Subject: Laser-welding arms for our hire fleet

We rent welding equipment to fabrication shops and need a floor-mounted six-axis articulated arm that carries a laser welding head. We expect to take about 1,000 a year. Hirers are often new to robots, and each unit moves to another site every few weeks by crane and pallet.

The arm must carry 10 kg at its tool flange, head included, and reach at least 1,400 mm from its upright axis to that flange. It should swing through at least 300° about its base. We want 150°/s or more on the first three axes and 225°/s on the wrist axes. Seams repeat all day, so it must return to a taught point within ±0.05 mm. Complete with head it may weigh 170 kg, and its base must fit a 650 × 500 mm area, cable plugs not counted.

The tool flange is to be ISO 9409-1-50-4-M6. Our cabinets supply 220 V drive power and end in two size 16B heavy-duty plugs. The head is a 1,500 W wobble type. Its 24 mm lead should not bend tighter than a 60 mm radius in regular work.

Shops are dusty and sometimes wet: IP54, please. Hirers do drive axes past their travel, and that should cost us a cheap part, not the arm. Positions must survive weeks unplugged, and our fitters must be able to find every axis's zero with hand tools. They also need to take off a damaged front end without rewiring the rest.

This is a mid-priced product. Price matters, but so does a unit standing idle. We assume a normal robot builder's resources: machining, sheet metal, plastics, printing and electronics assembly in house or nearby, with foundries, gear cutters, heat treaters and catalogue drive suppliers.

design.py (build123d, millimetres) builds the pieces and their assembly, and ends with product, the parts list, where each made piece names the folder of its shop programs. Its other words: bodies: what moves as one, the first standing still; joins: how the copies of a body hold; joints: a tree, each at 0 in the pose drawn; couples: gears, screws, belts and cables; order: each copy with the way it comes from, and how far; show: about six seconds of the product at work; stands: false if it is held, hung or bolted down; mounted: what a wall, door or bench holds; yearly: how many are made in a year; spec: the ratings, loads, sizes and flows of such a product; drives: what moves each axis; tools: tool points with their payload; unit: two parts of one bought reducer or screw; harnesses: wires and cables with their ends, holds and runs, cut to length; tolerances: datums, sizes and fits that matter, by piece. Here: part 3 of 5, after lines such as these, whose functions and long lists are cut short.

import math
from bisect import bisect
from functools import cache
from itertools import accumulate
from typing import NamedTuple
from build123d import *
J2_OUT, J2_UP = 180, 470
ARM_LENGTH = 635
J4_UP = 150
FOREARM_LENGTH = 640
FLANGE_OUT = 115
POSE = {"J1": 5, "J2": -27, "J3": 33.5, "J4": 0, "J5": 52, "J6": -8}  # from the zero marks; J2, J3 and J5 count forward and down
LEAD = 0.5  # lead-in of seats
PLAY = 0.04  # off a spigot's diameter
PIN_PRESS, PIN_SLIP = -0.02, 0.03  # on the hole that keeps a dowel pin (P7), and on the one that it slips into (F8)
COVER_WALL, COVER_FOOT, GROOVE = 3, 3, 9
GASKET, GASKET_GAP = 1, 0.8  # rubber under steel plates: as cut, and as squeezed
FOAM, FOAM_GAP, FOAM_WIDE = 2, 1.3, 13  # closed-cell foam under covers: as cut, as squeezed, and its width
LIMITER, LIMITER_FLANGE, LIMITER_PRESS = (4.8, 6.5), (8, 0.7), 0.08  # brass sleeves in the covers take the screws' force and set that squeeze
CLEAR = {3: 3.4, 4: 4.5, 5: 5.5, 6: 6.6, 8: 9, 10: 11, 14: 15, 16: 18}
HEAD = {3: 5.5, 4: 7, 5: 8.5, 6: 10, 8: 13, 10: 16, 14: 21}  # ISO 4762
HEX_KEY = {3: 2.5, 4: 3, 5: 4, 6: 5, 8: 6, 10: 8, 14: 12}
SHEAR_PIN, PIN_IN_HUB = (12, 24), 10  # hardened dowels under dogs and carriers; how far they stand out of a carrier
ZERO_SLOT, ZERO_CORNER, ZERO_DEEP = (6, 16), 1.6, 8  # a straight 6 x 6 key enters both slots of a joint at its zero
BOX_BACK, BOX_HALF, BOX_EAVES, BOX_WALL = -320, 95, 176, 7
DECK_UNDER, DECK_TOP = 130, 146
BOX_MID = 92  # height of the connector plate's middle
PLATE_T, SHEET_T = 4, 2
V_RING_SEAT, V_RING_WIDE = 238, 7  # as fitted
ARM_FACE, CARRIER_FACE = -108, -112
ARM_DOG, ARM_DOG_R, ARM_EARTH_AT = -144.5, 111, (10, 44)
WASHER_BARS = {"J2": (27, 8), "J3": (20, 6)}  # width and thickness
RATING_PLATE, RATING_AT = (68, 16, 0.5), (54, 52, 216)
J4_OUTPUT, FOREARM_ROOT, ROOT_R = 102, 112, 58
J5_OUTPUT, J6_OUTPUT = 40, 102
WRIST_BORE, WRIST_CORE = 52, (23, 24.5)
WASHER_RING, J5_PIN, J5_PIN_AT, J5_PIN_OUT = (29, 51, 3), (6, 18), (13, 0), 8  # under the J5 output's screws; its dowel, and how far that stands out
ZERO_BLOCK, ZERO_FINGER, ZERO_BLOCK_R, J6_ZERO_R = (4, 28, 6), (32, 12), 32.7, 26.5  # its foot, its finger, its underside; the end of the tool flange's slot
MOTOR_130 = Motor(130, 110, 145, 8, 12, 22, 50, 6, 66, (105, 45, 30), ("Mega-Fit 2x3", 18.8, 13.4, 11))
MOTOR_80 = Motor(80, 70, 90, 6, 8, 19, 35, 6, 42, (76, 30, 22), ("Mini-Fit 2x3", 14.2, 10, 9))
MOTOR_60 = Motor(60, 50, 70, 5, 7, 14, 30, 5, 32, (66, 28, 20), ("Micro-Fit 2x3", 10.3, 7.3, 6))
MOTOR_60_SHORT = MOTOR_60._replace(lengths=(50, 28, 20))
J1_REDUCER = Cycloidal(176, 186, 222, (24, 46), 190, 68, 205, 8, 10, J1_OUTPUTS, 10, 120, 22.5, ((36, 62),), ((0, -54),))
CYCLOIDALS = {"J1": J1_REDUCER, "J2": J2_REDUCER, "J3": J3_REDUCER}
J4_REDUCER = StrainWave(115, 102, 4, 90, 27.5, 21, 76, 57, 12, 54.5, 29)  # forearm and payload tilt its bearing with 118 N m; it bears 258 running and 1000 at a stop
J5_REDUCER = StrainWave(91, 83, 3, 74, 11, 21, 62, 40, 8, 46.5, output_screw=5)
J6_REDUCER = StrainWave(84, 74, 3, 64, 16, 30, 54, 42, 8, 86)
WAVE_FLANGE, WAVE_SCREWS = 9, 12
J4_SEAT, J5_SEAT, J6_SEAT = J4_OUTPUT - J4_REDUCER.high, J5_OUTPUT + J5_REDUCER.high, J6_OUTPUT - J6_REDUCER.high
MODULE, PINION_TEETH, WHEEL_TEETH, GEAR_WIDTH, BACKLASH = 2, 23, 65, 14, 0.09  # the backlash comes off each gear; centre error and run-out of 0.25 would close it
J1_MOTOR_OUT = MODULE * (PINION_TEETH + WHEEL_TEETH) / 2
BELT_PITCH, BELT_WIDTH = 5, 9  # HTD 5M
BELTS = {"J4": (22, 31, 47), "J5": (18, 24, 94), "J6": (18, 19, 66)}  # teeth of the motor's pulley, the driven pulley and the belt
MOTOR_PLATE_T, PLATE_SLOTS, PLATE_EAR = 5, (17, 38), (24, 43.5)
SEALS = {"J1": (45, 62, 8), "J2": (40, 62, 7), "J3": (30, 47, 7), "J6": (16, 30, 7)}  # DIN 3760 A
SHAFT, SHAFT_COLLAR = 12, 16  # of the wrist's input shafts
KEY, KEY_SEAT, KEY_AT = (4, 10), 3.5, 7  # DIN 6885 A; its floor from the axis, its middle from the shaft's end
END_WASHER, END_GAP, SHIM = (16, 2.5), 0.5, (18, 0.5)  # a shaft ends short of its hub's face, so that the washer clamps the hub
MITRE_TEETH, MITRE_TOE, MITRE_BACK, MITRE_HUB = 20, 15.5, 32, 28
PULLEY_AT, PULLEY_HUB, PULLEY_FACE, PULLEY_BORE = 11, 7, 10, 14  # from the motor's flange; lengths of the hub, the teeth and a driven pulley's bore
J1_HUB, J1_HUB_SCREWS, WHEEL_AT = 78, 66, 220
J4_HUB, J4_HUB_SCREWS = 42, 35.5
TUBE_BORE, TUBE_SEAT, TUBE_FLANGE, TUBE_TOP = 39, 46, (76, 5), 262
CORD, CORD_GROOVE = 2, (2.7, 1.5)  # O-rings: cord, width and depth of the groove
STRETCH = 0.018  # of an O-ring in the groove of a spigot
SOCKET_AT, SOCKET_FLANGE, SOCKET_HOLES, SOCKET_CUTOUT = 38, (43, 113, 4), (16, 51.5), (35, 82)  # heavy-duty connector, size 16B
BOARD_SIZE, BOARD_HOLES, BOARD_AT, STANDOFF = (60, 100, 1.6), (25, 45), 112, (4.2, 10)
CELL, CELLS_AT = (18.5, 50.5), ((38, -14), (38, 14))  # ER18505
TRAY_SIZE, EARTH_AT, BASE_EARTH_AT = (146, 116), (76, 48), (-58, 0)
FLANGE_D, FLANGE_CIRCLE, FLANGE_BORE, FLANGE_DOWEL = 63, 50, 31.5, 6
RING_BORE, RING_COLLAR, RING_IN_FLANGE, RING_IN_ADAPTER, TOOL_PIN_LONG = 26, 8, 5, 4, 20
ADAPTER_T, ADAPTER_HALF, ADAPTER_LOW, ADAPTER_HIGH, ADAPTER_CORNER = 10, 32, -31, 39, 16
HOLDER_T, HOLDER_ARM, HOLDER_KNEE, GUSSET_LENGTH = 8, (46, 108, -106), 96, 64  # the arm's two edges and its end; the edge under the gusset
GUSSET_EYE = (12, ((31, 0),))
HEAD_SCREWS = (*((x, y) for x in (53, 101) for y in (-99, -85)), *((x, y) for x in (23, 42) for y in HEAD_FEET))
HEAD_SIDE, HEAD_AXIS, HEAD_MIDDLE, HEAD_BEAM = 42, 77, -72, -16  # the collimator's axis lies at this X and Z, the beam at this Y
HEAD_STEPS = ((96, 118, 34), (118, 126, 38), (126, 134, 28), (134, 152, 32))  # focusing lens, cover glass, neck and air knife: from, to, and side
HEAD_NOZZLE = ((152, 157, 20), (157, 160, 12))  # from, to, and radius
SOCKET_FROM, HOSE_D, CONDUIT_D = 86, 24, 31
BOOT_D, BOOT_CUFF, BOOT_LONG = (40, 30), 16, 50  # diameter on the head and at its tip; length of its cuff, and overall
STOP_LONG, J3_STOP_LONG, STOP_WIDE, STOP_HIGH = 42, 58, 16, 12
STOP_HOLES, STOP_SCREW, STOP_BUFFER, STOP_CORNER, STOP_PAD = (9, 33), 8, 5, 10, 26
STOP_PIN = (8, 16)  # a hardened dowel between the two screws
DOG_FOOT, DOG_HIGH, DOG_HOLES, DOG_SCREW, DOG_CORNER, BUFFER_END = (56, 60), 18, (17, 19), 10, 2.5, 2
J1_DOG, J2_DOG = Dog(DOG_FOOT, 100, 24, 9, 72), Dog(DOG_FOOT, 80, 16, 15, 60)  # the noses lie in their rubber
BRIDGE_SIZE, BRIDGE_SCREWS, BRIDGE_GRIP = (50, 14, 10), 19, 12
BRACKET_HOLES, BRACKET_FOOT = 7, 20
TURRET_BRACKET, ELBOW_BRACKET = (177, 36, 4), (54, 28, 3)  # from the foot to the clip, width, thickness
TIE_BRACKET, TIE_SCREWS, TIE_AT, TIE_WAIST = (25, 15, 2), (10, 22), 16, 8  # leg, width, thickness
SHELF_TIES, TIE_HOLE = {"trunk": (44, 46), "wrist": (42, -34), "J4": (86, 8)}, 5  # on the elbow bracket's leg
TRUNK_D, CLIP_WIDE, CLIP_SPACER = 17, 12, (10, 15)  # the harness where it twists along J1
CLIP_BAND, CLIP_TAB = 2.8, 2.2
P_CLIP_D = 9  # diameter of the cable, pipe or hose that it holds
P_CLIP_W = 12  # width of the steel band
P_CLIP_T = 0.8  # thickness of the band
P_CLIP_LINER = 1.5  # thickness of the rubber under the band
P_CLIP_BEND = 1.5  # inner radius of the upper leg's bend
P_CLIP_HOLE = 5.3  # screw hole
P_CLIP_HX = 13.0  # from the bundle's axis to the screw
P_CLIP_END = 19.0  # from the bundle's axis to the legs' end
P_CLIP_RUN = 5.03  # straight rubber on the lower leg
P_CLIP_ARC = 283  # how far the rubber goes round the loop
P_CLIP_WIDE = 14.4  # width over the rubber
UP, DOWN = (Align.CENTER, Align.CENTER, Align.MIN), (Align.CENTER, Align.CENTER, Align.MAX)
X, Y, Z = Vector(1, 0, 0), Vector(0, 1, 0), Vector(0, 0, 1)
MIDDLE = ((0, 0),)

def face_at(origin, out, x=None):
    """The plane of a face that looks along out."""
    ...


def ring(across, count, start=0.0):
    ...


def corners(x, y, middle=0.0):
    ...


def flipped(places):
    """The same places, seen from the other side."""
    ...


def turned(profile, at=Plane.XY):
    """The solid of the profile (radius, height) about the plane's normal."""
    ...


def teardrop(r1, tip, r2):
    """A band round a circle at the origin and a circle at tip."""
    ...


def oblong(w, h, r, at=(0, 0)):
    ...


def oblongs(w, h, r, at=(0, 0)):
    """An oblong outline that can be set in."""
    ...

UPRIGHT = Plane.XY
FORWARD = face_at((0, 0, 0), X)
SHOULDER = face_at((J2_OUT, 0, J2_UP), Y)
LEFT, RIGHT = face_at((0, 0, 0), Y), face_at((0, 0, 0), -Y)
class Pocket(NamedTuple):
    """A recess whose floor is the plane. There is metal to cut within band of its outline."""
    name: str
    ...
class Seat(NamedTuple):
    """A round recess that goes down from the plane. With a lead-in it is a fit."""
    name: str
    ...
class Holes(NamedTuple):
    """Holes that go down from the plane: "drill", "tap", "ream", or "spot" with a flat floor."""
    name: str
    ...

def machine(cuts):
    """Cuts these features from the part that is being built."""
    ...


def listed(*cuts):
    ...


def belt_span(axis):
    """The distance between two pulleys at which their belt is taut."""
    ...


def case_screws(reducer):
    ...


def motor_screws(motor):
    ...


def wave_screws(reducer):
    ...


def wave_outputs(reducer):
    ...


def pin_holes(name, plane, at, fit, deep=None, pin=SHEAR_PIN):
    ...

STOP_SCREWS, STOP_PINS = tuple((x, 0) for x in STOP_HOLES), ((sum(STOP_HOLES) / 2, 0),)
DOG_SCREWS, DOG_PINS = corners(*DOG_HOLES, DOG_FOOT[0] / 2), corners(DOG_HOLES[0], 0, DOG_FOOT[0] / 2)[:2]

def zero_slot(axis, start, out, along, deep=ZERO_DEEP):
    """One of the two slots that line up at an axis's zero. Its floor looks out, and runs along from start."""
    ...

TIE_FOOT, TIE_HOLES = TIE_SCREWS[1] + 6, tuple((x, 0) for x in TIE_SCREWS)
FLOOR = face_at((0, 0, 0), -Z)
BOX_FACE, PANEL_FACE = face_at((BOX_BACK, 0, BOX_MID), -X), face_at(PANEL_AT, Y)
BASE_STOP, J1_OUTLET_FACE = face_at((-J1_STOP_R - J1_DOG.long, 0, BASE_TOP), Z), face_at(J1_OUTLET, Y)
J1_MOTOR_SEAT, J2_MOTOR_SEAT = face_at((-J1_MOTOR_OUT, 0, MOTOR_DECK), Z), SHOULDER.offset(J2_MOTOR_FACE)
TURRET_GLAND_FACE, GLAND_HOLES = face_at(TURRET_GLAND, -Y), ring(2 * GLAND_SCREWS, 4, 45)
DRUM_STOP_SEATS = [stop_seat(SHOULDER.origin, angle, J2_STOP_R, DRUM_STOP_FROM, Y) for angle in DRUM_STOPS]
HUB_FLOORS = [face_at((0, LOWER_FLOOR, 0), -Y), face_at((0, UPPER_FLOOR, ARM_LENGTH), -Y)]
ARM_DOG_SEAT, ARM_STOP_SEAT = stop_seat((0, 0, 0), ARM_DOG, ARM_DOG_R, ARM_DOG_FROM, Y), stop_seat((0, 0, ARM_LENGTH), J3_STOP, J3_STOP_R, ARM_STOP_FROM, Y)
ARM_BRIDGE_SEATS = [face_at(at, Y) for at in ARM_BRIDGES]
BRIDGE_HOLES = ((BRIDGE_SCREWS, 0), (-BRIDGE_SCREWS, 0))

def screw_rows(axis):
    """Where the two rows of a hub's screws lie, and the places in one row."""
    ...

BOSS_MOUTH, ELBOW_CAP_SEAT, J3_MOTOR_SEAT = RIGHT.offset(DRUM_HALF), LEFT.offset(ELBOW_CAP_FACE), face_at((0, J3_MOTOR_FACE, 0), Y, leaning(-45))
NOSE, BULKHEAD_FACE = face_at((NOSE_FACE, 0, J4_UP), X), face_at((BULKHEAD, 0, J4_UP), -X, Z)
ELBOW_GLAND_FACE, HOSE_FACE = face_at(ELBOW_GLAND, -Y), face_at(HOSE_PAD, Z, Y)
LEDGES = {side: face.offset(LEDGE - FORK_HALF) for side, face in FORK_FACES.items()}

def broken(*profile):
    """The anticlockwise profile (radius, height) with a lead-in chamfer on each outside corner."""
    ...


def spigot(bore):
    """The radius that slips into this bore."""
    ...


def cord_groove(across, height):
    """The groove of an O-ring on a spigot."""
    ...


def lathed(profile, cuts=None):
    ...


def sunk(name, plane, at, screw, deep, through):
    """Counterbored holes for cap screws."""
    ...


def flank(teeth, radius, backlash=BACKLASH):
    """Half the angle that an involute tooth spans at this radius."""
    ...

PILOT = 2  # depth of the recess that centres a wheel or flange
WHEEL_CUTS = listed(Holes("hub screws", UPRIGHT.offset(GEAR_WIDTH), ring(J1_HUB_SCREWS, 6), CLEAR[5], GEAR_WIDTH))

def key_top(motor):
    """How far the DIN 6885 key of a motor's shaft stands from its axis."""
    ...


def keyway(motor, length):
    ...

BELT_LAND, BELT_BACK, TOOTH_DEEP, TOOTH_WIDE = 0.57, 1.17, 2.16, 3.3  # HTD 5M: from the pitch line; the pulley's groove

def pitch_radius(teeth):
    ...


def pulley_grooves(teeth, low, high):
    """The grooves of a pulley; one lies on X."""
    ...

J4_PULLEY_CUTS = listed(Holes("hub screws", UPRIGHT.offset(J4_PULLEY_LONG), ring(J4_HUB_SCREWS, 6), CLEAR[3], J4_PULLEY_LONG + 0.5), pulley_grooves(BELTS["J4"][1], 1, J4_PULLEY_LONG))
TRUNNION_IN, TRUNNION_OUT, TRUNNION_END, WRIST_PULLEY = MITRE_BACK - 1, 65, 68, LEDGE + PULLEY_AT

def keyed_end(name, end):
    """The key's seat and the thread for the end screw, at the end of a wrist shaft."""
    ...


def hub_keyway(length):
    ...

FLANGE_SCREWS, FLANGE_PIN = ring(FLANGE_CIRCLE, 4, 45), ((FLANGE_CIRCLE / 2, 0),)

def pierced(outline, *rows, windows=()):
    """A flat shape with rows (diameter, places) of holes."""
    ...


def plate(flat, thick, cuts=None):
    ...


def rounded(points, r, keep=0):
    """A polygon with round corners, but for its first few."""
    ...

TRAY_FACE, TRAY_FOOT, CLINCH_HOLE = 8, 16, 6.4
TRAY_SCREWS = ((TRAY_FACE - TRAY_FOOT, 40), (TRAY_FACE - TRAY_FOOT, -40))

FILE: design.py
class Angle(NamedTuple):
    """A sheet with one bend: the leg lies along X, the foot stands up at X = 0."""
    thick: float  # also the bend's inner radius
    half: float
    foot: float
    foot_holes: tuple  # diameter, and places (height, across)
    leg: list
    leg_holes: tuple = ()


def clip_reach(d):
    """From the middle of a P-clip's loop to its screw."""
    return d / 2 + 8


def clip_bracket(length, wide, thick, reach):
    """An angle whose leg ends in an ear for the screw of a P-clip"""
    half, ear = wide / 2, reach + 8
    leg = [(length - 16, -half), (length + 9, ear - 18), (length + 9, ear), (length - 10, ear), (length - 22, half)]
    return Angle(thick, half, BRACKET_FOOT + 8, (CLEAR[5], ((BRACKET_FOOT, BRACKET_HOLES), (BRACKET_FOOT, -BRACKET_HOLES))), leg, ((CLINCH_HOLE, ((length, reach),)),))


def shelf(angle):
    """A clip's bracket with a wide leg: the harness is tied down on it, on both sides of its plug pairs"""
    leg = [(14, -angle.half), (28, -42), (57, -42), (68, -6), (95, -6), (95, 22), (68, 22), (58, 53), (30, 53), (14, angle.half)]
    holes = [(x, y + side * 7) if name == "J4" else (x + side * 7, y) for name, (x, y) in SHELF_TIES.items() for side in (-1, 1)]
    return angle._replace(leg=leg, leg_holes=(*angle.leg_holes, (TIE_HOLE, holes)))


def tie_angle(long, wide, thick):
    """An angle whose leg has a waist for a cable tie"""
    side = [(TIE_AT - 4, -wide / 2), (TIE_AT - 4, -TIE_WAIST / 2), (TIE_AT + 4, -TIE_WAIST / 2), (TIE_AT + 4, -wide / 2), (long, -wide / 2)]
    return Angle(thick, wide / 2, TIE_FOOT, (CLEAR[4], TIE_HOLES), [*side, *flipped(side)[::-1]])


CLIP_SCREWS = tuple((x, y + math.copysign(clip_reach(CELL[0]), y)) for x, y in CELLS_AT)
BOARD_POSTS = corners(*BOARD_HOLES, BOARD_AT)
TRAY = Angle(3, TRAY_SIZE[1] / 2, TRAY_FOOT + 9, (CLINCH_HOLE, tuple((TRAY_FOOT, y) for _, y in TRAY_SCREWS)), [(TRAY_SIZE[0], side * TRAY_SIZE[1] / 2) for side in (-1, 1)],
             ((CLINCH_HOLE, CLIP_SCREWS), (STANDOFF[0], BOARD_POSTS), (4, (EARTH_AT,))))
TURRET_ANGLE, ELBOW_ANGLE = clip_bracket(*TURRET_BRACKET, clip_reach(TRUNK_D)), shelf(clip_bracket(*ELBOW_BRACKET, P_CLIP_HX))
TIE_ANGLE = tie_angle(*TIE_BRACKET)


def leg_outline(angle, start):
    return rounded([(start, angle.half), (start, -angle.half), *angle.leg], 1.5, 2)


def bent(angle):
    thick, bend = angle.thick, 2 * angle.thick
    leg = pierced(leg_outline(angle, bend), *angle.leg_holes)
    with BuildPart() as sheet:
        with BuildSketch(Plane.XZ):
            with BuildLine():
                Polyline((0, bend), (0, angle.foot), (thick, angle.foot), (thick, bend))
                RadiusArc((thick, bend), (bend, thick), thick - bend)
                Line((bend, thick), (bend, 0))
                RadiusArc((bend, 0), (0, bend), bend)
            make_face()
        extrude(amount=angle.half, both=True)
        extrude(leg, thick, dir=Z)
        with BuildSketch(Plane.YZ):
            with Locations(*((y, z) for z, y in angle.foot_holes[1])):
                Circle(angle.foot_holes[0] / 2)
        extrude(amount=thick, mode=Mode.SUBTRACT)
    return sheet.part


def make_battery_tray():
    return bent(TRAY)


def make_turret_bracket():
    return bent(TURRET_ANGLE)


def make_elbow_bracket():
    return bent(ELBOW_ANGLE)


def make_tie_bracket():
    return bent(TIE_ANGLE)


def rating_flat():
    return Face(oblong(*RATING_PLATE[:2], 2))


def make_rating_plate():
    return plate(rating_flat(), RATING_PLATE[2])


ZERO_BLOCK_PLANE = face_at((J6_SEAT + WAVE_FLANGE, 0, ZERO_BLOCK_R), Z)
ZERO_BLOCK_SCREWS = tuple(at for at in wave_screws(J6_REDUCER) if at[1] > ZERO_BLOCK_R)
ZERO_BLOCK_CUTS = listed(zero_slot("J6", (ZERO_FINGER[0] - ZERO_DEEP, 0, -0.5), Z, X, ZERO_BLOCK[2] + 0.5),
                         Holes("screws", face_at((0, 0, 0), -X), tuple((y, ZERO_BLOCK_R - z) for y, z in ZERO_BLOCK_SCREWS), 3.2, ZERO_BLOCK[0] + 0.5))


def zero_block_flat():
    (foot, wide, _), (long, finger) = ZERO_BLOCK, ZERO_FINGER
    side = [(0, -wide / 2), (foot, -wide / 2), (foot, -finger / 2), (long, -finger / 2)]
    return Face(rounded([*side, *flipped(side)[::-1]], 0.7))


def make_j6_zero_block():
    """Carries the fixed slot of J6 past the reducer, over the tool flange's. It is set once, with the flange's dowel clocked level"""
    return plate(zero_block_flat(), ZERO_BLOCK[2], ZERO_BLOCK_CUTS)


def make_encoder_board():
    """Joins the six encoders to their socket and to the backup cells, and their screens to the earthed tray"""
    return plate(pierced(oblong(*BOARD_SIZE[:2], 0), (3.2, corners(*BOARD_HOLES))), BOARD_SIZE[2])


def end_washer_flat():
    return pierced(Wire.make_circle(END_WASHER[0] / 2), (CLEAR[4], MIDDLE))


def make_end_washer():
    """Clamps a keyed hub against the shoulder of its shaft"""
    return plate(end_washer_flat(), END_WASHER[1])


def bar_flat(axis):
    wide, row = WASHER_BARS[axis][0], screw_rows(axis)[1]
    return pierced(oblong(wide, wide + 2 * row[-1][1], wide / 2 - 0.5), (CLEAR[CYCLOIDALS[axis].output_screw], row))


def make_j2_washer_bar():
    """Spreads the 70 kN of each of three M14 over the casting, at 140 MPa"""
    return plate(bar_flat("J2"), WASHER_BARS["J2"][1])


def make_j3_washer_bar():
    """Spreads the 35 kN of each of three M10 over the casting, at 130 MPa"""
    return plate(bar_flat("J3"), WASHER_BARS["J3"][1])


def washer_ring_flat():
    return pierced(Wire.make_circle(WASHER_RING[1] / 2), (WASHER_RING[0], MIDDLE), (CLEAR[J5_REDUCER.output_screw], wave_outputs(J5_REDUCER)))


def make_j5_washer_ring():
    """Spreads the 10 kN of each of eight M5 over the casting, at 70 MPa. Greased and settled, the joint holds 128 N m without its dowel"""
    return plate(washer_ring_flat(), WASHER_RING[2])


# Stretched, with 10 kg and at full speed, the axes bring 379, 223 and 79 J. The noses then yield at 25, 24 and 11 kN and bend by 13, 4 and 4 mm.
# That limits the force on screws, pins and castings. A bent stop is renewed.
DOG_GRIP = 10
STOP_CUTS = listed(Holes("screws", -UPRIGHT, STOP_SCREWS, CLEAR[STOP_SCREW], STOP_HIGH + 0.5), pin_holes("shear", -UPRIGHT, STOP_PINS, PIN_PRESS, pin=STOP_PIN))
DOG_CUTS = listed(*sunk("screws", UPRIGHT.offset(DOG_HIGH), DOG_SCREWS, DOG_SCREW, DOG_HIGH - DOG_GRIP, DOG_HIGH), pin_holes("shear", -UPRIGHT, DOG_PINS, PIN_PRESS))


def stop_outline(long):
    return oblong(long, STOP_WIDE, STOP_WIDE / 2 - 1, (long / 2, 0))


def make_stop_block():
    return plate(Face(stop_outline(STOP_LONG)), STOP_HIGH, STOP_CUTS)


def make_j3_stop_block():
    """Its free end reaches over the elbow's boss, between the two lugs."""
    return plate(Face(stop_outline(J3_STOP_LONG)), STOP_HIGH, STOP_CUTS)


def stop_buffer(long):
    """A ring round a stop block, 90 Shore A."""
    outside = oblong(long + 2 * BUFFER_END, STOP_WIDE + 2 * STOP_BUFFER, STOP_CORNER, (long / 2, 0))
    return plate(pierced(outside, windows=[stop_outline(long)]), STOP_HIGH - 1)


def make_stop_buffer():
    return stop_buffer(STOP_LONG)


def make_j3_buffer():
    return stop_buffer(J3_STOP_LONG)

def dog_outline(dog):
    long, wide = dog.foot
    side = [(0, -wide / 2), (long, -wide / 2), (long, -dog.nose / 2), (dog.long, -dog.nose / 2)]
    return rounded([*side, *flipped(side)[::-1]], DOG_CORNER)


def make_j1_stop_dog():
    """Its nose ends the travel both ways"""
    return plate(Face(dog_outline(J1_DOG)), DOG_HIGH, DOG_CUTS)


def make_j2_stop_dog():
    """Its nose meets the two blocks on the drum"""
    return plate(Face(dog_outline(J2_DOG)), DOG_HIGH, DOG_CUTS)


def dog_buffer(dog):
    """90 Shore A."""
    with BuildPart() as buffer:
        with BuildSketch():
            with Locations((dog.rubber_from, 0)):
                RectangleRounded(dog.long + BUFFER_END - dog.rubber_from, dog.nose + 2 * dog.rubber, DOG_CORNER, align=(Align.MIN, Align.CENTER))
            add(Face(dog_outline(dog)), mode=Mode.SUBTRACT)
        extrude(amount=DOG_HIGH - 2)
    return buffer.part


def make_j1_buffer():
    return dog_buffer(J1_DOG)


def make_dog_buffer():
    return dog_buffer(J2_DOG)


BRIDGE_FOOT = -UPRIGHT
BRIDGE_CUTS = listed(Pocket("tie way", BRIDGE_FOOT.offset(-5), oblongs(26, 9, 3.2), 5, 3, 3.2), Holes("tie holes", BRIDGE_FOOT.offset(-5), ((8, 0), (-8, 0)), 8.5, BRIDGE_SIZE[2] - 4.5),
                     Holes("screws", BRIDGE_FOOT, BRIDGE_HOLES, 5, BRIDGE_SIZE[2] + 2, "tap"))


def make_tie_bridge():
    """A cable tie runs under its saddle"""
    return plate(Face(oblong(*BRIDGE_SIZE[:2], 0)), BRIDGE_SIZE[2], BRIDGE_CUTS)


# The holder's plates lie in these planes of a frame on the centring ring's collar, in which X points out.
ADAPTER_PLANE, HOLDER_PLANE, GUSSET_PLANE = FORWARD, UPRIGHT.offset(ADAPTER_LOW - HOLDER_T), RIGHT.offset(-ADAPTER_T / 2)
EDGE_SCREWS, GUSSET_FOOT, GUSSET_BACK = ((ADAPTER_T / 2, -9), (ADAPTER_T / 2, 9)), ((28, 0), (48, 0)), ((0, -8), (0, 22))
ADAPTER_CUTS = listed(Seat("centring ring", -UPRIGHT, FLANGE_BORE, RING_IN_ADAPTER, 0, LEAD),
                      *sunk("gusset screws", face_at((0, 0, 0), -Z, -X), GUSSET_BACK, 5, 5.5, ADAPTER_T), Holes("dowel", -UPRIGHT, FLANGE_PIN, FLANGE_DOWEL, 6.5, "ream"),
                      Holes("flange screws", -UPRIGHT, FLANGE_SCREWS, CLEAR[6], ADAPTER_T + 0.5),
                      Holes("edge screws", face_at((0, ADAPTER_LOW, 0), -Y), tuple((y, x) for x, y in EDGE_SCREWS), 5, 9.5, "tap"))
HOLDER_CUTS = listed(Holes("screws", UPRIGHT.offset(HOLDER_T), EDGE_SCREWS + GUSSET_FOOT + HEAD_SCREWS, CLEAR[5], HOLDER_T + 0.5))
GUSSET_CUTS = listed(Holes("foot", face_at((0, ADAPTER_LOW, ADAPTER_T / 2), -Y), GUSSET_FOOT, 5, 9.5, "tap"),
                     Holes("back", face_at((ADAPTER_T, 0, ADAPTER_T / 2), -X), tuple((z, 0) for _, z in GUSSET_BACK), 5, 9.5, "tap"))


def adapter_flat():
    return Face(rounded([(-ADAPTER_HALF, ADAPTER_LOW), (ADAPTER_HALF, ADAPTER_LOW), (ADAPTER_HALF, ADAPTER_HIGH), (-ADAPTER_HALF, ADAPTER_HIGH)], ADAPTER_CORNER, 2))


def make_adapter_plate():
    return plate(adapter_flat(), ADAPTER_T, ADAPTER_CUTS)


def holder_flat():
    near, far, end = HOLDER_ARM
    return Face(rounded([(0, ADAPTER_HALF), (0, -ADAPTER_HALF), (near, -ADAPTER_HALF), (near, end), (far, end), (far, end + 30), (HOLDER_KNEE, end + 42), (HOLDER_KNEE, ADAPTER_HALF)], 3))


def make_holder_plate():
    return plate(holder_flat(), HOLDER_T, HOLDER_CUTS)


def gusset_flat():
    tip = ADAPTER_T + GUSSET_LENGTH
    return pierced(rounded([(ADAPTER_T, ADAPTER_LOW), (tip, ADAPTER_LOW), (tip, ADAPTER_LOW + 17), (ADAPTER_T + 6, ADAPTER_HIGH), (ADAPTER_T, ADAPTER_HIGH)], 2), GUSSET_EYE)


def make_gusset():
    return plate(gusset_flat(), ADAPTER_T, GUSSET_CUTS)


# ---------------------------------------------------------------- bought: motors

def band(inner, outer, low, high):
    """A plain ring, by its diameters."""
    return turned([(inner / 2, low), (outer / 2, low), (outer / 2, high), (inner / 2, high)])


def hexagon(flats, low, high):
    return Solid.extrude(UPRIGHT.offset(low) * Face(Wire.make_polygon(ring(flats / math.cos(math.pi / 6), 6))), Z * (high - low))


def pilot_height(motor):
    return 5 if motor.frame > 100 else 3


def motor_barrel(motor, low, high):
    """The square housing, fluted at the corners for the screws."""
    with BuildPart() as barrel:
        with BuildSketch(UPRIGHT.offset(low)):
            Rectangle(motor.frame, motor.frame)
            with PolarLocations(motor.circle / 2 + HEAD[motor.screw] / 2 - 1, 4, 45):
                Circle(HEAD[motor.screw] + 1, mode=Mode.SUBTRACT)
        extrude(amount=high - low)
    return barrel.part


@cache
def stator(motor):
    """The flange lies on Z = 0, the shaft points up."""
    length = motor.lengths[0]
    with BuildPart() as body:
        with BuildSketch():
            Rectangle(motor.frame, motor.frame)
            Circle(motor.circle / 2 + 1.2 * motor.screw, mode=Mode.INTERSECT)
            with Locations(*motor_screws(motor)):
                Circle(CLEAR[motor.screw] / 2, mode=Mode.SUBTRACT)
        extrude(amount=-motor.flange)
        add([motor_barrel(motor, -length, -motor.flange), band(0, motor.pilot - PLAY, 0, pilot_height(motor))])
        add(band(0, motor.rotor + 1, 4 - length, -motor.flange), mode=Mode.SUBTRACT)
        add(band(0, motor.shaft + PLAY, -length, pilot_height(motor)), mode=Mode.SUBTRACT)
    return body.part


@cache
def rotor(motor):
    with BuildPart() as body:
        add(band(0, motor.shaft - PLAY / 2, 8 - sum(motor.lengths), motor.reach))
        chamfer(body.edges().sort_by(Axis.Z)[-1], LEAD)
        add(band(0, motor.rotor, 4.05 - motor.lengths[0], -motor.flange - 0.05))
        with BuildSketch(face_at((0, 0, motor.reach / 2 + 3), X, Z)):
            SlotOverall(motor.reach - 10, motor.key - PLAY / 2)
        extrude(amount=key_top(motor))
        machine(SHAFT_END[motor.reach])
    return body.part


SHAFT_END = {MOTOR_60.reach: {}, **{m.reach: listed(Holes("end", UPRIGHT.offset(m.reach), MIDDLE, 6, 15, "tap")) for m in (MOTOR_130, MOTOR_80)}}


@cache
def brake(motor):
    low, high = -sum(motor.lengths[:2]), -motor.lengths[0]
    return motor_barrel(motor, low, high) - band(0, motor.shaft + PLAY, low, high)


def encoder_radius(motor):
    return min(motor.frame / 2 - 2, 38)


@cache
def encoder(motor):
    r, low, high = encoder_radius(motor), -sum(motor.lengths), -sum(motor.lengths[:2])
    return lathed([(0, low), (r - 2, low), (r, low + 2), (r, high), (motor.shaft / 2 + 0.5, high), (motor.shaft / 2 + 0.5, low + 7), (0, low + 7)])


ENCODER_PLUG, SOCKET_DEEP = ("JST GH 6", 9.2, 4.6, 3), 16


def socket_places(motor):
    """Where the power and the encoder socket lie across their block."""
    return -ENCODER_PLUG[1] / 2 - 2, motor.plug[1] / 2 + 2


def socket_size(motor):
    return motor.plug[1] + ENCODER_PLUG[1] + 8, motor.plug[2] + 4


@cache
def socket_block(motor):
    """Both mouths lie on Z = 0 and look up."""
    with BuildPart() as block:
        Box(*socket_size(motor), SOCKET_DEEP, align=DOWN)
        for x, (_, *size) in zip(socket_places(motor), (motor.plug, ENCODER_PLUG)):
            with Locations((x, 0)):
                Box(*size, align=DOWN, mode=Mode.SUBTRACT)
    return block.part


def rear_sockets(motor, way=X, mouth=SOCKET_DEEP / 2):
    """The socket block on the back of the encoder."""
    return face_at(way * mouth - Z * (sum(motor.lengths) + socket_size(motor)[1] / 2), way, Z.cross(way))


def side_sockets(motor):
    """The socket block on the back of the brake, beside the encoder."""
    wide, high = socket_size(motor)
    return face_at((SOCKET_DEEP / 2, -encoder_radius(motor) - high / 2, -sum(motor.lengths[:2]) - wide / 2), X, Z)


# ---------------------------------------------------------------- bought: reducers; the output face lies on Z = 0, the body above it

RUNNING = 0.05  # between the parts of a unit
CASE_FROM = 5.5


def races(r, low, high, gap=0.0):
    """The face between the case and the output of a reducer, with the ridge of its main bearing."""
    middle = (low + high) / 2
    return [(r + gap, low), (r + gap, middle - 3), (r + gap + 3, middle), (r + gap, middle + 3), (r + gap, high)]


def case_cord(reducer):
    return reducer.flange_at[1] + 12


def cycloidal_case(reducer):
    low, high = reducer.flange_at
    outside = [(reducer.body / 2, CASE_FROM), (reducer.body / 2, low), (reducer.flange / 2, low), (reducer.flange / 2, high), (spigot(reducer.spigot), high), (spigot(reducer.spigot), reducer.length)]
    holes = Holes("case", UPRIGHT.offset(high), case_screws(reducer), CLEAR[reducer.screw], high - low)
    return lathed(outside + races(reducer.carrier / 2, CASE_FROM, reducer.length, RUNNING)[::-1], listed(holes)) - cord_groove(reducer.spigot, case_cord(reducer))


def carrier_holes(reducer):
    return Holes("output", -UPRIGHT, reducer.outputs, reducer.output_screw, 24, "tap")


def face_groove(bore):
    """The groove of an O-ring in an output's face."""
    inner = bore / 2 + CORD
    return [(inner - CORD_GROOVE[0], 0), (inner - CORD_GROOVE[0], CORD_GROOVE[1]), (inner, CORD_GROOVE[1]), (inner, 0)]


def cycloidal_carrier(reducer, bore):
    ways = Holes("grease", -UPRIGHT, reducer.grease, 7, reducer.length), pin_holes("hub", -UPRIGHT, reducer.pin, PIN_PRESS, SHEAR_PIN[1] - PIN_IN_HUB)
    return lathed([*face_groove(reducer.output_ring), (spigot(reducer.carrier), 0), *races(spigot(reducer.carrier), CASE_FROM, reducer.length), *bore[::-1]], listed(carrier_holes(reducer), *ways))


J1_HUB_TOP = WHEEL_AT + PILOT - DECK_TOP
J1_HUB_HOLES = Holes("wheel", UPRIGHT.offset(J1_HUB_TOP), WHEEL_CUTS["hub screws"].at, 5, 10, "tap")
J1_CARRIER_BORE = [(28.5, 0), (28.5, 19.8), (J1_HUB / 2 + RUNNING, 19.8), *races(J1_HUB / 2, 20, J1_REDUCER.length, RUNNING)]


def hollow_input():
    return lathed([(28.5, 20), *races(spigot(J1_HUB), 20, J1_REDUCER.length), (spigot(J1_HUB), J1_HUB_TOP), (28.5, J1_HUB_TOP)], listed(J1_HUB_HOLES))


INPUT_SHANK, INPUT_LONG = 20, 38


def plain_bore(reducer, axis):
    hub, step = SEALS[axis][0] / 2 + 2, reducer.length - 22
    return [(INPUT_SHANK / 2 + 0.5, 0), (INPUT_SHANK / 2 + 0.5, step), (hub, step), (hub, reducer.length)]


def input_gear(motor, axis):
    """In its motor's frame: keyed to the shaft, and drawn on by a screw."""
    hub, low, end = SEALS[axis][0] / 2, pilot_height(motor) + 1, motor.reach
    return lathed(broken((motor.shaft / 2, low), (hub, low), (hub, end + 3), (INPUT_SHANK / 2, end + 3), (INPUT_SHANK / 2, end + INPUT_LONG),
                         (CLEAR[6] / 2, end + INPUT_LONG), (CLEAR[6] / 2, end), (motor.shaft / 2, end))) - keyway(motor, end)


def wave_neck(reducer):
    return (J4_HUB if reducer.bore else SHAFT_COLLAR) / 2


def wave_case(reducer):
    body, low, back, cup = spigot(reducer.body), reducer.high - WAVE_FLANGE, reducer.high + reducer.depth, reducer.output / 2 + RUNNING
    outside = [(body, 3), (body, low), (reducer.flange / 2, low), (reducer.flange / 2, reducer.high), (body, reducer.high), (body, back)]
    inside = [(wave_neck(reducer) + RUNNING, back), (wave_neck(reducer) + RUNNING, back - 3), (cup, back - 3), *races(reducer.output / 2, 3, 15, RUNNING)[::-1]]
    return lathed(outside + inside, listed(Holes("case", UPRIGHT.offset(reducer.high), wave_screws(reducer), CLEAR[reducer.screw], WAVE_FLANGE)))


J5_OUTPUT_RING, J6_CASE_CORD = 49, J6_REDUCER.high + 7


def wave_holes(reducer):
    return Holes("output", -UPRIGHT, wave_outputs(reducer), reducer.output_screw, reducer.output_screw + 5, "tap")


J5_PIN_HOLE = Holes("dowel", -UPRIGHT, (J5_PIN_AT,), J5_PIN[0] + PIN_PRESS, J5_PIN[1] - J5_PIN_OUT, "ream")


def wave_output(reducer, groove=(), *holes):
    """The inner ring of the bearing, with the flexspline."""
    r, rim = spigot(reducer.output), reducer.high + reducer.depth - 4
    return lathed([(reducer.bore / 2, 0), *groove, (r, 0), *races(r, 3, 15), (r, rim), (r - 1, rim), (r - 1, 15), (reducer.bore / 2, 15)], listed(wave_holes(reducer), *holes))


J4_HUB_HOLES = Holes("pulley", UPRIGHT.offset(J4_REDUCER.shaft_end), J4_PULLEY_CUTS["hub screws"].at, 3, 9, "tap")


def wave_shaft_end(reducer):
    return keyed_end("hub", UPRIGHT.offset(reducer.shaft_end))


def wave_generator(reducer, shoulder=0):
    cam, rim, neck = reducer.output / 2 - 1.1, reducer.high + reducer.depth - 3 - RUNNING, wave_neck(reducer) - PLAY / 2
    end = [(neck, reducer.shaft_end)] if reducer.bore else [(neck, shoulder), (SHAFT / 2, shoulder), (SHAFT / 2, reducer.shaft_end)]
    cuts = [J4_HUB_HOLES] if reducer.bore else wave_shaft_end(reducer)
    return lathed(broken((reducer.bore / 2, 15 + RUNNING), (cam, 15 + RUNNING), (cam, rim), (neck, rim), *end, (reducer.bore / 2, reducer.shaft_end)), listed(*cuts))


# ---------------------------------------------------------------- bought: belts, pulleys, gears, bearings and seals

BELT_MIDDLE = PULLEY_AT + PULLEY_HUB + 1 + PULLEY_FACE / 2  # from the motor's flange
BELT_TOOTH = ((-1.7, 0), (-1.4, 0.97), (-1.07, 1.6), (-0.58, 1.94), (0.58, 1.94), (1.07, 1.6), (1.4, 0.97), (1.7, 0))
PULLEY_SCREW = Holes("set screw", face_at((13.5, 0, PULLEY_HUB / 2), X), MIDDLE, 4, 8)
TEETH_FROM, TEETH_TO = PULLEY_HUB + 1, PULLEY_HUB + 1 + PULLEY_FACE


@cache
def motor_pulley(teeth):
    """The hub's end lies on Z = 0. A belt's two pulleys have one flange each, on opposite sides, so it can't run off either way."""
    tip, bore, hub = pitch_radius(teeth) - BELT_LAND, MOTOR_60.shaft / 2, PULLEY_SCREW.plane.origin.X
    return lathed([(bore, 0), (hub, 0), (hub, PULLEY_HUB), (tip + 2.5, PULLEY_HUB), (tip + 2.5, TEETH_FROM), (tip, TEETH_FROM), (tip, TEETH_TO), (bore, TEETH_TO)],
                  listed(PULLEY_SCREW, pulley_grooves(teeth, TEETH_FROM, TEETH_TO))) - keyway(MOTOR_60, TEETH_TO)


def driven_pulley(teeth):
    """The hub's end lies on Z = 0; the end washer is sunk in the flanged side."""
    tip, bore, hub, recess = pitch_radius(teeth) - BELT_LAND, (SHAFT + PLAY / 2) / 2, 11, END_WASHER[0] / 2 + 0.5
    return lathed([(bore, 0), (hub, 0), (hub, TEETH_FROM), (tip, TEETH_FROM), (tip, TEETH_TO), (tip + 2.5, TEETH_TO), (tip + 2.5, TEETH_TO + 1), (recess, TEETH_TO + 1), (recess, PULLEY_BORE), (bore, PULLEY_BORE)],
                  listed(pulley_grooves(teeth, TEETH_FROM, TEETH_TO))) - hub_keyway(PULLEY_BORE)


def belt(axis):
    """The driven pulley lies at the origin, the motor's toward -X."""
    (small, large, teeth), span = BELTS[axis], belt_span(axis)
    r1, r2 = pitch_radius(large), pitch_radius(small)
    wrap = math.acos((r2 - r1) / span)

    def point(s, out):  # s runs from the far side of the driven pulley
        s = (s + teeth * BELT_PITCH / 2) % (teeth * BELT_PITCH) - teeth * BELT_PITCH / 2
        run = abs(s) - r1 * wrap
        if run > span * math.sin(wrap):
            at = Vector(-span, 0) + Vector(r2 + out, 0).rotate(Axis.Z, math.degrees(wrap + (run - span * math.sin(wrap)) / r2))
        else:
            at = Vector(r1 + out, max(run, 0)).rotate(Axis.Z, math.degrees(min(abs(s) / r1, wrap)))
        return at.X, math.copysign(at.Y, s)
    inside = Wire.make_polygon([point(k * BELT_PITCH + along, -BELT_LAND - deep) for k in range(teeth) for along, deep in BELT_TOOTH])
    with BuildPart() as loop:
        extrude(Face(teardrop(r1 + BELT_BACK, (-span, 0), r2 + BELT_BACK), [inside]).translate(Z * -BELT_WIDTH / 2), BELT_WIDTH, dir=Z)
    return loop.part


def mitre_gear():
    """The apex lies at the origin and the hub above it."""
    pitch = MODULE * MITRE_TEETH / 2
    cone, equal = pitch * math.sqrt(2), MITRE_TEETH * math.sqrt(2)
    heel = Plane(origin=(0, 0, 2 * pitch), x_dir=(1, 0, -1), z_dir=(1, 0, 1))
    side = [Vector(r, 0).rotate(Axis.Z, 0.95 * math.degrees(flank(equal, r, 0))) for r in (cone + MODULE * k for k in (-1.5, -0.6, 0, 0.5, 1))]
    section = [heel.from_local_coords(p) for p in side + [Vector(p.X, -p.Y) for p in side[::-1]]]
    toe = 1 - 8 / cone
    tooth = Solid.make_loft([Wire.make_polygon([p * f for p in section]) for f in (0.99, toe + 0.01)], ruled=True)
    r, z = (pitch + way * 1.25 * MODULE / math.sqrt(2) for way in (-1, 1))
    bore = (SHAFT + PLAY / 2) / 2
    blank = lathed([(bore, MITRE_TOE), (r * MITRE_TOE / z, MITRE_TOE), (r, z), (r - 1.5, z + 1.5), (MITRE_HUB / 2, z + 1.5), (MITRE_HUB / 2, MITRE_BACK), (bore, MITRE_BACK)]) - hub_keyway(MITRE_BACK)
    return blank + [tooth.rotate(Axis.Z, 360 * k / MITRE_TEETH) for k in range(MITRE_TEETH)]


@cache
def bearing_ring(size, outer):
    bore, outside, wide = size
    between = (bore + 0.25 * (outside - bore)) / 2
    return turned([(outside / 2, wide), (outside / 2, 0), *races(between, 0, wide, RUNNING)] if outer else [(bore / 2, wide), (bore / 2, 0), *races(between, 0, wide)])


def shaft_seal(axis):
    """The air side lies on Z = 0. Its rubber case is 0.25 over the bore."""
    shaft, bore, wide = SEALS[axis]
    lip, r = shaft / 2, (bore + 0.25) / 2
    return lathed([(lip + 2, 0), (r, 0), (r, wide - 0.8), (r - 0.6, wide), (r - 2.4, wide), (r - 2.4, 2.2), (lip + 3, 2.2), (lip + 3, wide - 0.5), (lip + 1.6, wide - 0.5), (lip, 0.7 * wide)])


def v_ring():
    """Stretched over its seat, with its lip bent against the turret's skirt."""
    r = V_RING_SEAT / 2
    return lathed([(r, 0), (r + 4, 0), (r + 4, 3.2), (r + 1.4, 3.8), (r + 6.6, V_RING_WIDE - 0.6), (r + 6.2, V_RING_WIDE + 0.2), (r, 4.6)])


def o_ring(bore):
    return Solid.make_torus((bore + CORD) / 2, CORD / 2)


def tight_ring(root):
    """The O-ring that is stretched into a groove of this diameter; it is drawn as it sits."""
    return {"bought": f"ORING {round(root * (1 - STRETCH))}x{CORD}"}


# ---------------------------------------------------------------- bought: fasteners and fittings

@cache
def screw(d, length):
    """ISO 4762."""
    head, tip = HEAD[d] / 2, 0.1 * d
    return lathed([(0, -length), (d / 2 - tip, -length), (d / 2, tip - length), (d / 2, 0), (head, 0), (head, d - tip), (head - tip, d), (0, d)]) - hexagon(HEX_KEY[d], 0.45 * d, d)


@cache
def set_screw(d, length):
    """ISO 4026."""
    return lathed([(0, -length), (0.38 * d, -length), (d / 2, 0.12 * d - length), (d / 2, 0), (0, 0)]) - hexagon(d / 2, -0.4 * length, 0)


def dowel_pin(d, length):
    return lathed(broken((0, 0), (d / 2, 0), (d / 2, length), (0, length)))


def parallel_key():
    with BuildPart() as key:
        with BuildSketch():
            SlotOverall(KEY[1], KEY[0])
        extrude(amount=KEY[0])
    return key.part


def grease_nipple():
    return lathed([(0, -5.5), (4, -5.5), (4, 3), (2.5, 4), (2.2, 5.5), (3.25, 6.8), (3.25, 7.8), (2, 9.5), (0, 9.5)]) + hexagon(9, 0, 3)


def screw_plug():
    """DIN 906."""
    return lathed([(0, -8), (4, -8), (4, 0), (0, 0)]) - hexagon(4, -4, 0)


COVER_GRIP = FOAM_GAP + COVER_FOOT + LIMITER_FLANGE[1]


def limiter():
    """It stands on the casting, and its flange lies on the cover's foot."""
    (bore, outside), (flange, thick) = LIMITER, LIMITER_FLANGE
    return lathed([(bore / 2, 0), (outside / 2, 0), (outside / 2, COVER_GRIP - thick), (flange / 2, COVER_GRIP - thick), (flange / 2, COVER_GRIP), (bore / 2, COVER_GRIP)])


def clinch_nut():
    return lathed([(2.5, -0.9), (CLINCH_HOLE / 2, -0.9), (CLINCH_HOLE / 2, 0), (4.35, 0), (4.35, 2), (2.5, 2)])


def nut(d, flats, high):
    return hexagon(flats, 0, high) - band(0, d, 0, high)


FITTING_HIGH = 24


def conduit_fitting():
    mouth = CONDUIT_D / 2
    return lathed([(13, -11), (16, -11), (16, 0), (19, 0), (19, 9), (20.5, 10), (20.5, FITTING_HIGH - 2), (19, FITTING_HIGH), (mouth + 1.5, FITTING_HIGH), (mouth, FITTING_HIGH - 3), (mouth, 3), (13, 2)]) + nut(37, 41, 7)


def p_clip(d, wide, screw_size):
    """The screw stands at the origin, the loop lies toward -X and runs along Y."""
    reach = clip_reach(d)
    with BuildPart() as clip:
        with BuildSketch(Plane.XZ):
            with Locations((-reach, 0)):
                Rectangle(reach + wide / 2, CLIP_TAB, align=(Align.MIN, Align.MIN))
            with Locations((-reach, d / 2 + CLIP_BAND)):
                Circle(d / 2 + CLIP_BAND)
                Circle(d / 2, mode=Mode.SUBTRACT)
        extrude(amount=wide / 2, both=True)
        fillet(clip.edges().filter_by(Axis.Z).group_by(Axis.X)[-1], 0.4 * wide)
        Cylinder(CLEAR[screw_size] / 2, CLIP_TAB, align=UP, mode=Mode.SUBTRACT)
    return clip.part


def make_p_clip_band():
    r, b = P_CLIP_D / 2 + P_CLIP_LINER + P_CLIP_T / 2, P_CLIP_BEND + P_CLIP_T / 2  # to the middle of the band: the loop, the upper leg's bend
    zl, zu = r + P_CLIP_T / 2, 1.5 * P_CLIP_T + 0.2
    fall = math.asin((zl - zu - b) / (r + b))
    xb = (r + b) * math.cos(fall)
    deg = math.degrees(fall)
    with BuildPart() as band:
        with BuildLine(Plane.XZ) as path:
            Line((P_CLIP_END, P_CLIP_T / 2), (0, P_CLIP_T / 2))
            CenterArc((0, zl), r, -90, -270 - deg)
            CenterArc((xb, zu + b), b, 180 - deg, 90 + deg)
            Line((xb, zu), (P_CLIP_END, zu))
        with BuildSketch(Plane(origin=(P_CLIP_END, 0, P_CLIP_T / 2), x_dir=(0, 1, 0), z_dir=(-1, 0, 0))):
            Rectangle(P_CLIP_W, P_CLIP_T)
        sweep(path=path.line)
        with Locations((P_CLIP_HX, 0)):
            Cylinder(P_CLIP_HOLE / 2, 10, mode=Mode.SUBTRACT)
        fillet(band.edges().filter_by(Axis.Z).group_by(Axis.X)[-1], 0.4 * P_CLIP_W)  # the legs' rounded ends
    return band.part


def make_p_clip_liner():
    r = P_CLIP_D / 2 + P_CLIP_LINER  # the band's inside
    zl = r + P_CLIP_T
    with BuildPart() as liner:
        with BuildSketch(Plane.YZ) as channel:  # a channel that grips the band's edges
            with Locations((0, (P_CLIP_T + P_CLIP_LINER - 0.8) / 2)):
                Rectangle(P_CLIP_WIDE, P_CLIP_T + P_CLIP_LINER + 0.8)
            with Locations((0, P_CLIP_T / 2)):
                Rectangle(P_CLIP_W + 0.1, P_CLIP_T + 0.1, mode=Mode.SUBTRACT)
            with Locations((0, -0.5)):
                Rectangle(P_CLIP_W - 4, 1.2, mode=Mode.SUBTRACT)
        extrude(amount=P_CLIP_RUN)
        revolve(channel.sketch, axis=Axis((0, 0, zl), (0, 1, 0)), revolution_arc=P_CLIP_ARC)
        split(bisect_by=Plane.XY)  # the screw presses the lips flat on the face below
    return liner.part


INSERT_BACK = 12


def socket_flange(*windows):
    return pierced(oblong(*SOCKET_FLANGE[:2], 4), (CLEAR[4], corners(*SOCKET_HOLES)), windows=windows)


def socket_gasket():
    """The housing's own gasket, as squeezed."""
    return plate(socket_flange(oblong(*SOCKET_CUTOUT, 2)), GASKET_GAP)


def heavy_duty_socket():
    """A bulkhead housing with its insert and two locking levers."""
    wide, _, thick = SOCKET_FLANGE
    with BuildPart() as socket:
        extrude(UPRIGHT.offset(GASKET_GAP) * socket_flange(), thick - GASKET_GAP, dir=Z)
        with BuildSketch(UPRIGHT.offset(thick)):
            RectangleRounded(wide, 93, 5)
            RectangleRounded(wide - 6, 85, 3, mode=Mode.SUBTRACT)
        extrude(amount=24)
        with BuildSketch(UPRIGHT.offset(-INSERT_BACK)):
            RectangleRounded(SOCKET_CUTOUT[0] - 1, SOCKET_CUTOUT[1] - 4, 2)
        extrude(amount=INSERT_BACK + 24)
        with Locations((0, 0, 24)), GridLocations(6.5, 6.5, 4, 10):
            Cylinder(1.3, 8, align=DOWN, mode=Mode.SUBTRACT)
        with Locations((0, 0, 14)), GridLocations(wide + 2, 56, 2, 2):
            Box(2, 14, 24, align=UP)
    return socket.part


HEAD_HOLES = Holes("holder", HOLDER_PLANE, HEAD_SCREWS, 5, 10, "tap")
COLLIMATOR, BEAM = face_at((HEAD_AXIS, 0, HEAD_MIDDLE), -Y), face_at((0, HEAD_BEAM, HEAD_MIDDLE), X)
HEAD_FRONT, HEAD_BACK, HEAD_SEAT = HEAD_MIDDLE + HEAD_SIDE / 2, HEAD_MIDDLE - HEAD_SIDE / 2, ADAPTER_LOW - HOLDER_T


def head_block(xs, ys, zs, edge=1.5):
    """A block between these limits, with bevelled edges."""
    with BuildPart() as block:
        with Locations(tuple(sum(span) / 2 for span in (xs, ys, zs))):
            Box(*(high - low for low, high in (xs, ys, zs)))
        chamfer(block.edges(), edge)
    return block.part


def centred(middle, side):
    return middle - side / 2, middle + side / 2


def head_pipe(*points):
    """A 6 mm tube of the head's own, with a push-in fitting at each end."""
    with BuildPart() as pipe:
        with BuildLine() as path:
            FilletPolyline(*points, radius=8)
        with BuildSketch(Plane(points[0], z_dir=Vector(points[1]) - points[0])):
            Circle(3)
        sweep(path=path.line)
        for at, after in (points[:2], points[:-3:-1]):
            add(Plane(at, z_dir=Vector(after) - at) * band(0, 10, -2, 10))
    return pipe.part


def laser_head():
    """In the holder's frame. The light comes along Y through the collimator; a mirror turns it through lens, cover glass and nozzle."""
    near, far, end = HOLDER_ARM
    lens, glass, _, knife = HEAD_STEPS
    with BuildPart() as head:
        add(head_block((near, far), (end, end + 28), (HEAD_FRONT, HEAD_SEAT)))  # saddle
        add(turned(broken((0, 28), (17, 28), (17, 46), (20, 46), (20, 58), (17, 58), (17, 62), (20, 62), (20, 74), (18, 74), (18, 78), (22, 78), (22, SOCKET_FROM), (0, SOCKET_FROM)), COLLIMATOR))
        add(head_block(centred(HEAD_AXIS, HEAD_SIDE), (HEAD_BEAM - HEAD_SIDE / 2, 26), (HEAD_BACK, HEAD_SEAT), 3))  # mirror housing
        add(head_block((15, HEAD_AXIS - 15), (-25.5, 25.5), (HEAD_SEAT - 15, HEAD_SEAT)))  # foot
        add(head_block((19, HEAD_AXIS - 15), (-24, 20), (HEAD_BACK + 10, HEAD_SEAT - 4), 3))  # room of the mirror's driver
        add(head_block((0, HEAD_AXIS - HEAD_SIDE / 2 - 1), (-7, 7), centred(HEAD_SEAT, 12), 1), mode=Mode.SUBTRACT)  # clears the gusset's screws
        for low, high, side in HEAD_STEPS:
            add(head_block((low, high), centred(HEAD_BEAM, side), centred(HEAD_MIDDLE, side)))
        for low, high, r in HEAD_NOZZLE:
            add(BEAM * band(0, 2 * r, low - 1, high))
        add(BEAM * band(0, 16, knife[0], HEAD_NOZZLE[-1][1]), mode=Mode.SUBTRACT)
        add(head_block((knife[0] + 4, knife[1] - 4), centred(HEAD_BEAM, 24), (HEAD_MIDDLE, HEAD_FRONT + 4)), mode=Mode.SUBTRACT)  # mouth of the air knife
        add(head_block((glass[0] + 1, glass[1] - 1), centred(HEAD_BEAM, 26), (HEAD_MIDDLE, HEAD_FRONT + 4), 1))  # drawer of the cover glass
        add(head_pipe((lens[0] + 10, HEAD_BEAM - lens[2] / 2, HEAD_BACK + 11), (lens[0] + 10, -68, HEAD_BACK - 10), (HEAD_AXIS + 13, -68, HEAD_BACK + 7)))  # cooling water, from the collimator to the lens
        machine(listed(HEAD_HOLES, Holes("lid screws", face_at((lens[0] + 11, HEAD_BEAM, HEAD_MIDDLE + lens[2] / 2), Z), corners(4.5, 14), 4, 1.5)))
    return head.part


BOOT_MOUTH = face_at(COLLIMATOR.offset(SOCKET_FROM + BOOT_LONG).origin, -Y, Z)


def fibre_socket():
    """The boot over the QBH socket and the ports beside it. It grips the lead's sleeve, and leads the fibre straight out of its plug."""
    root, tip = (d / 2 for d in BOOT_D)
    return turned([(0, -BOOT_LONG), (root, -BOOT_LONG), (root, BOOT_CUFF - BOOT_LONG), (tip, 0), (0, 0)], BOOT_MOUTH)


def wobble_motor():
    return head_block(centred(HEAD_AXIS - 6, 40), (26, 46), centred(HEAD_MIDDLE, 40)) + head_block(centred(HEAD_AXIS - 6, 34), (44, 64), centred(HEAD_MIDDLE, 34), 3)


def wobble_terminal():
    """A four-pole screw terminal."""
    with BuildPart() as terminal:
        add(head_block((HEAD_AXIS + 14, HEAD_AXIS + 38), (26, 42), centred(HEAD_MIDDLE + 6, 22), 0.8))
        machine(listed(Holes("screws", face_at((HEAD_AXIS + 31, 42, HEAD_MIDDLE + 6), Y), tuple((0, 5 * k - 7.5) for k in range(4)), 3, 2)))
    return terminal.part


# ---------------------------------------------------------------- where everything sits

TURRET = Rot(0, 0, -90)
BASE = TURRET * Rot(0, 0, -POSE["J1"])
ARM = TURRET * Pos(J2_OUT, 0, J2_UP) * Rot(0, POSE["J2"], 0)
ELBOW = ARM * Pos(0, 0, ARM_LENGTH) * Rot(0, POSE["J3"], 0)
FOREARM = ELBOW * Pos(0, 0, J4_UP)
FORK = FOREARM * Pos(FOREARM_LENGTH, 0, 0)
WRIST = FORK * Rot(0, POSE["J5"], 0)
FLANGE = WRIST * Rot(POSE["J6"], 0, 0)
TOOL = FLANGE * Pos(FLANGE_OUT, 0, 0)
HOLDER = TOOL * Pos(RING_COLLAR, 0, 0)


def on(frame, plane=UPRIGHT, lift=0.0, at=(0, 0)):
    return frame * plane.location * Pos(*at, lift)


def point(frame, *at):
    return [round(v, 3) for v in (frame * Pos(*at or (0, 0, 0))).position]


def toward(frame, way=Z):
    return [round(v, 6) for v in (frame * Pos(way)).position - frame.position]


class Stop(NamedTuple):
    """A stop block or dog in its place."""
    body: str
    at: Location
    buffer: str
    bolts: tuple = STOP_SCREWS
    pins: tuple = STOP_PINS
    screw: int = STOP_SCREW
    grip: float = STOP_HIGH


UNDER = face_at((0, 0, 0), -Z)
MOTORS = {"J1": MOTOR_130, "J2": MOTOR_130, "J3": MOTOR_80, "J4": MOTOR_60, "J5": MOTOR_60_SHORT, "J6": MOTOR_60_SHORT}
MOTOR_AT = {"J1": on(TURRET, J1_MOTOR_SEAT) * UNDER.location, "J2": on(TURRET, face_at(J2_MOTOR_SEAT.origin, -Y, -Z)), "J3": on(ELBOW, J3_MOTOR_SEAT) * UNDER.location,
            "J4": on(ELBOW, BULKHEAD_FACE, MOTOR_PLATE_T, (-belt_span("J4"), 0)) * UNDER.location,
            "J5": on(FOREARM, LEDGES["left"], 0, (-belt_span("J5"), 0)), "J6": on(FOREARM, LEDGES["right"], 0, (-belt_span("J6"), 0))}
ROTOR_AT = {**MOTOR_AT, "J4": MOTOR_AT["J4"] * Rot(0, 0, 180 / BELTS["J4"][0])}
SOCKETS_AT = {**{axis: on(MOTOR_AT[axis], side_sockets(MOTOR_130)) for axis in ("J1", "J2")}, **{axis: on(MOTOR_AT[axis], rear_sockets(MOTORS[axis])) for axis in ("J3", "J4")},
              **{axis: on(MOTOR_AT[axis], rear_sockets(MOTOR_60_SHORT, up, -6)) for axis, up in (("J5", -Y), ("J6", Y))}}  # each wrist motor is plugged through the window opposite its belt
DRIVE_PULLEY_AT = {axis: ROTOR_AT[axis] * Pos(0, 0, PULLEY_AT) for axis in BELTS}
BELT_AT = {axis: MOTOR_AT[axis] * Pos(belt_span(axis), 0, BELT_MIDDLE) for axis in BELTS}

CASE_AT = {"J1": TURRET * Pos(0, 0, DECK_TOP), "J2": on(TURRET, SHOULDER, CARRIER_FACE), "J3": on(ELBOW, LEFT, CARRIER_FACE),
           "J4": on(FOREARM, face_at((J4_OUTPUT, 0, 0), -X, Z)), "J5": on(FORK, LEFT, J5_OUTPUT), "J6": on(WRIST, face_at((J6_OUTPUT, 0, 0), -X))}
CARRIER_AT = {"J1": BASE * Pos(0, 0, DECK_TOP), "J2": on(ARM, LEFT, CARRIER_FACE), "J3": on(ARM * Pos(0, 0, ARM_LENGTH), LEFT, CARRIER_FACE)}
CASE_RING = {axis: reducer.spigot - 2 * CORD_GROOVE[1] for axis, reducer in CYCLOIDALS.items()}
CARRIER_RING = {axis: reducer.output_ring for axis, reducer in CYCLOIDALS.items()}
TUBE_RING, TRUNNION_RING, J6_CASE_RING = (d - 2 * CORD_GROOVE[1] for d in (TUBE_SEAT, WRIST_BORE, J6_REDUCER.body))
WHEEL, PINION = TURRET * Pos(0, 0, WHEEL_AT), TURRET * Pos(-J1_MOTOR_OUT, 0, WHEEL_AT - 1)
J4_PULLEY, J4_FLANGE = CASE_AT["J4"] * Pos(0, 0, J4_REDUCER.shaft_end), on(FOREARM, FORWARD, J4_OUTPUT)
J5_PULLEY, CROSS_SHAFT, TRUNNION = on(FORK, LEFT, WRIST_PULLEY), on(FORK, RIGHT), on(WRIST, RIGHT)
J6_PULLEY, J6_INPUT = CROSS_SHAFT * Pos(0, 0, WRIST_PULLEY), on(WRIST * Rot(180 / MITRE_TEETH - POSE["J5"], 0, 0), FORWARD)
TOOL_FLANGE = on(FLANGE, FORWARD, J6_OUTPUT)
KEYED_HUBS = {"J5 pulley-1": on(J5_PULLEY, lift=PULLEY_BORE), "J6 pulley-1": on(J6_PULLEY, lift=PULLEY_BORE),
              "Mitre gear-1": on(CROSS_SHAFT, UNDER, -MITRE_TOE), "Mitre gear-2": on(J6_INPUT, UNDER, -MITRE_TOE)}  # the faces under their end washers
CONNECTOR_PLATE = on(BASE, BOX_FACE, GASKET_GAP)
TRAY_AT = on(BASE, face_at((BOX_BACK - GASKET_GAP, TRAY_FACE, BOX_MID), -Y))
BOARD = on(TRAY_AT, UNDER, STANDOFF[1] - TRAY.thick, (BOARD_AT, 0))
CELL_CLIPS = [on(TRAY_AT, face_at((x, y, 0), -Z, Y * math.copysign(1, y))) for x, y in CLIP_SCREWS]
CELL_AT = [on(TRAY_AT, face_at((x - CELL[1] / 2, y, -CELL[0] / 2 - CLIP_BAND), X)) for x, y in CELLS_AT]
TRAY_NUTS = [*(on(TRAY_AT, UPRIGHT, TRAY.thick, at) for at in CLIP_SCREWS), *(on(TRAY_AT, FORWARD, TRAY.thick, (y, z)) for z, y in TRAY.foot_holes[1])]
EARTH, EARTH_TAG = on(TRAY_AT * Pos(*EARTH_AT), UNDER), 0.8
BASE_EARTH, ARM_EARTH = on(BASE, FLOOR, -DECK_UNDER, BASE_EARTH_AT), on(ARM, HUB_FLOORS[0], 0, ARM_EARTH_AT)
BOX_SOCKETS = [CONNECTOR_PLATE * Pos(side * SOCKET_AT, 0, PLATE_T) for side in (-1, 1)]
GLAND_SEATS = [on(TURRET, TURRET_GLAND_FACE), on(ELBOW, ELBOW_GLAND_FACE)]
GLANDS = [on(seat, lift=GASKET_GAP) for seat in GLAND_SEATS]
BLOCKS, DOGS = [on(TURRET, seat) for seat in DRUM_STOP_SEATS], [on(BASE, BASE_STOP), on(ARM, ARM_DOG_SEAT), on(ARM, ARM_STOP_SEAT)]
STOPS = {**{f"Stop block-{k}": Stop("turret", at, f"Stop buffer-{k}") for k, at in enumerate(BLOCKS, 1)},
         "J1 stop dog-1": Stop("base", DOGS[0], "J1 buffer-1", DOG_SCREWS, DOG_PINS, DOG_SCREW, DOG_GRIP),
         "J2 stop dog-1": Stop("upper arm", DOGS[1], "Dog buffer-1", DOG_SCREWS, DOG_PINS, DOG_SCREW, DOG_GRIP),
         "J3 stop block-1": Stop("upper arm", DOGS[2], "J3 buffer-1")}
BLOCK_PINS = [(name, on(stop.at, lift=-STOP_PIN[1] / 2, at=at)) for name, stop in STOPS.items() if stop.pins == STOP_PINS for at in stop.pins]
SHEAR_PINS = [*((name, on(stop.at, lift=-SHEAR_PIN[1] / 2, at=at)) for name, stop in STOPS.items() if stop.pins == DOG_PINS for at in stop.pins),
              *((f"{axis} reducer output-1", on(CARRIER_AT[axis], lift=-PIN_IN_HUB, at=flipped(reducer.pin)[0])) for axis, reducer in CYCLOIDALS.items())]  # with the copy that each is pressed into
BARS_AT = {axis: [on(ARM, floor, 0, at) for at in screw_rows(axis)[0]] for axis, floor in zip(WASHER_BARS, HUB_FLOORS)}
BRIDGES = [on(ARM, seat) for seat in ARM_BRIDGE_SEATS]
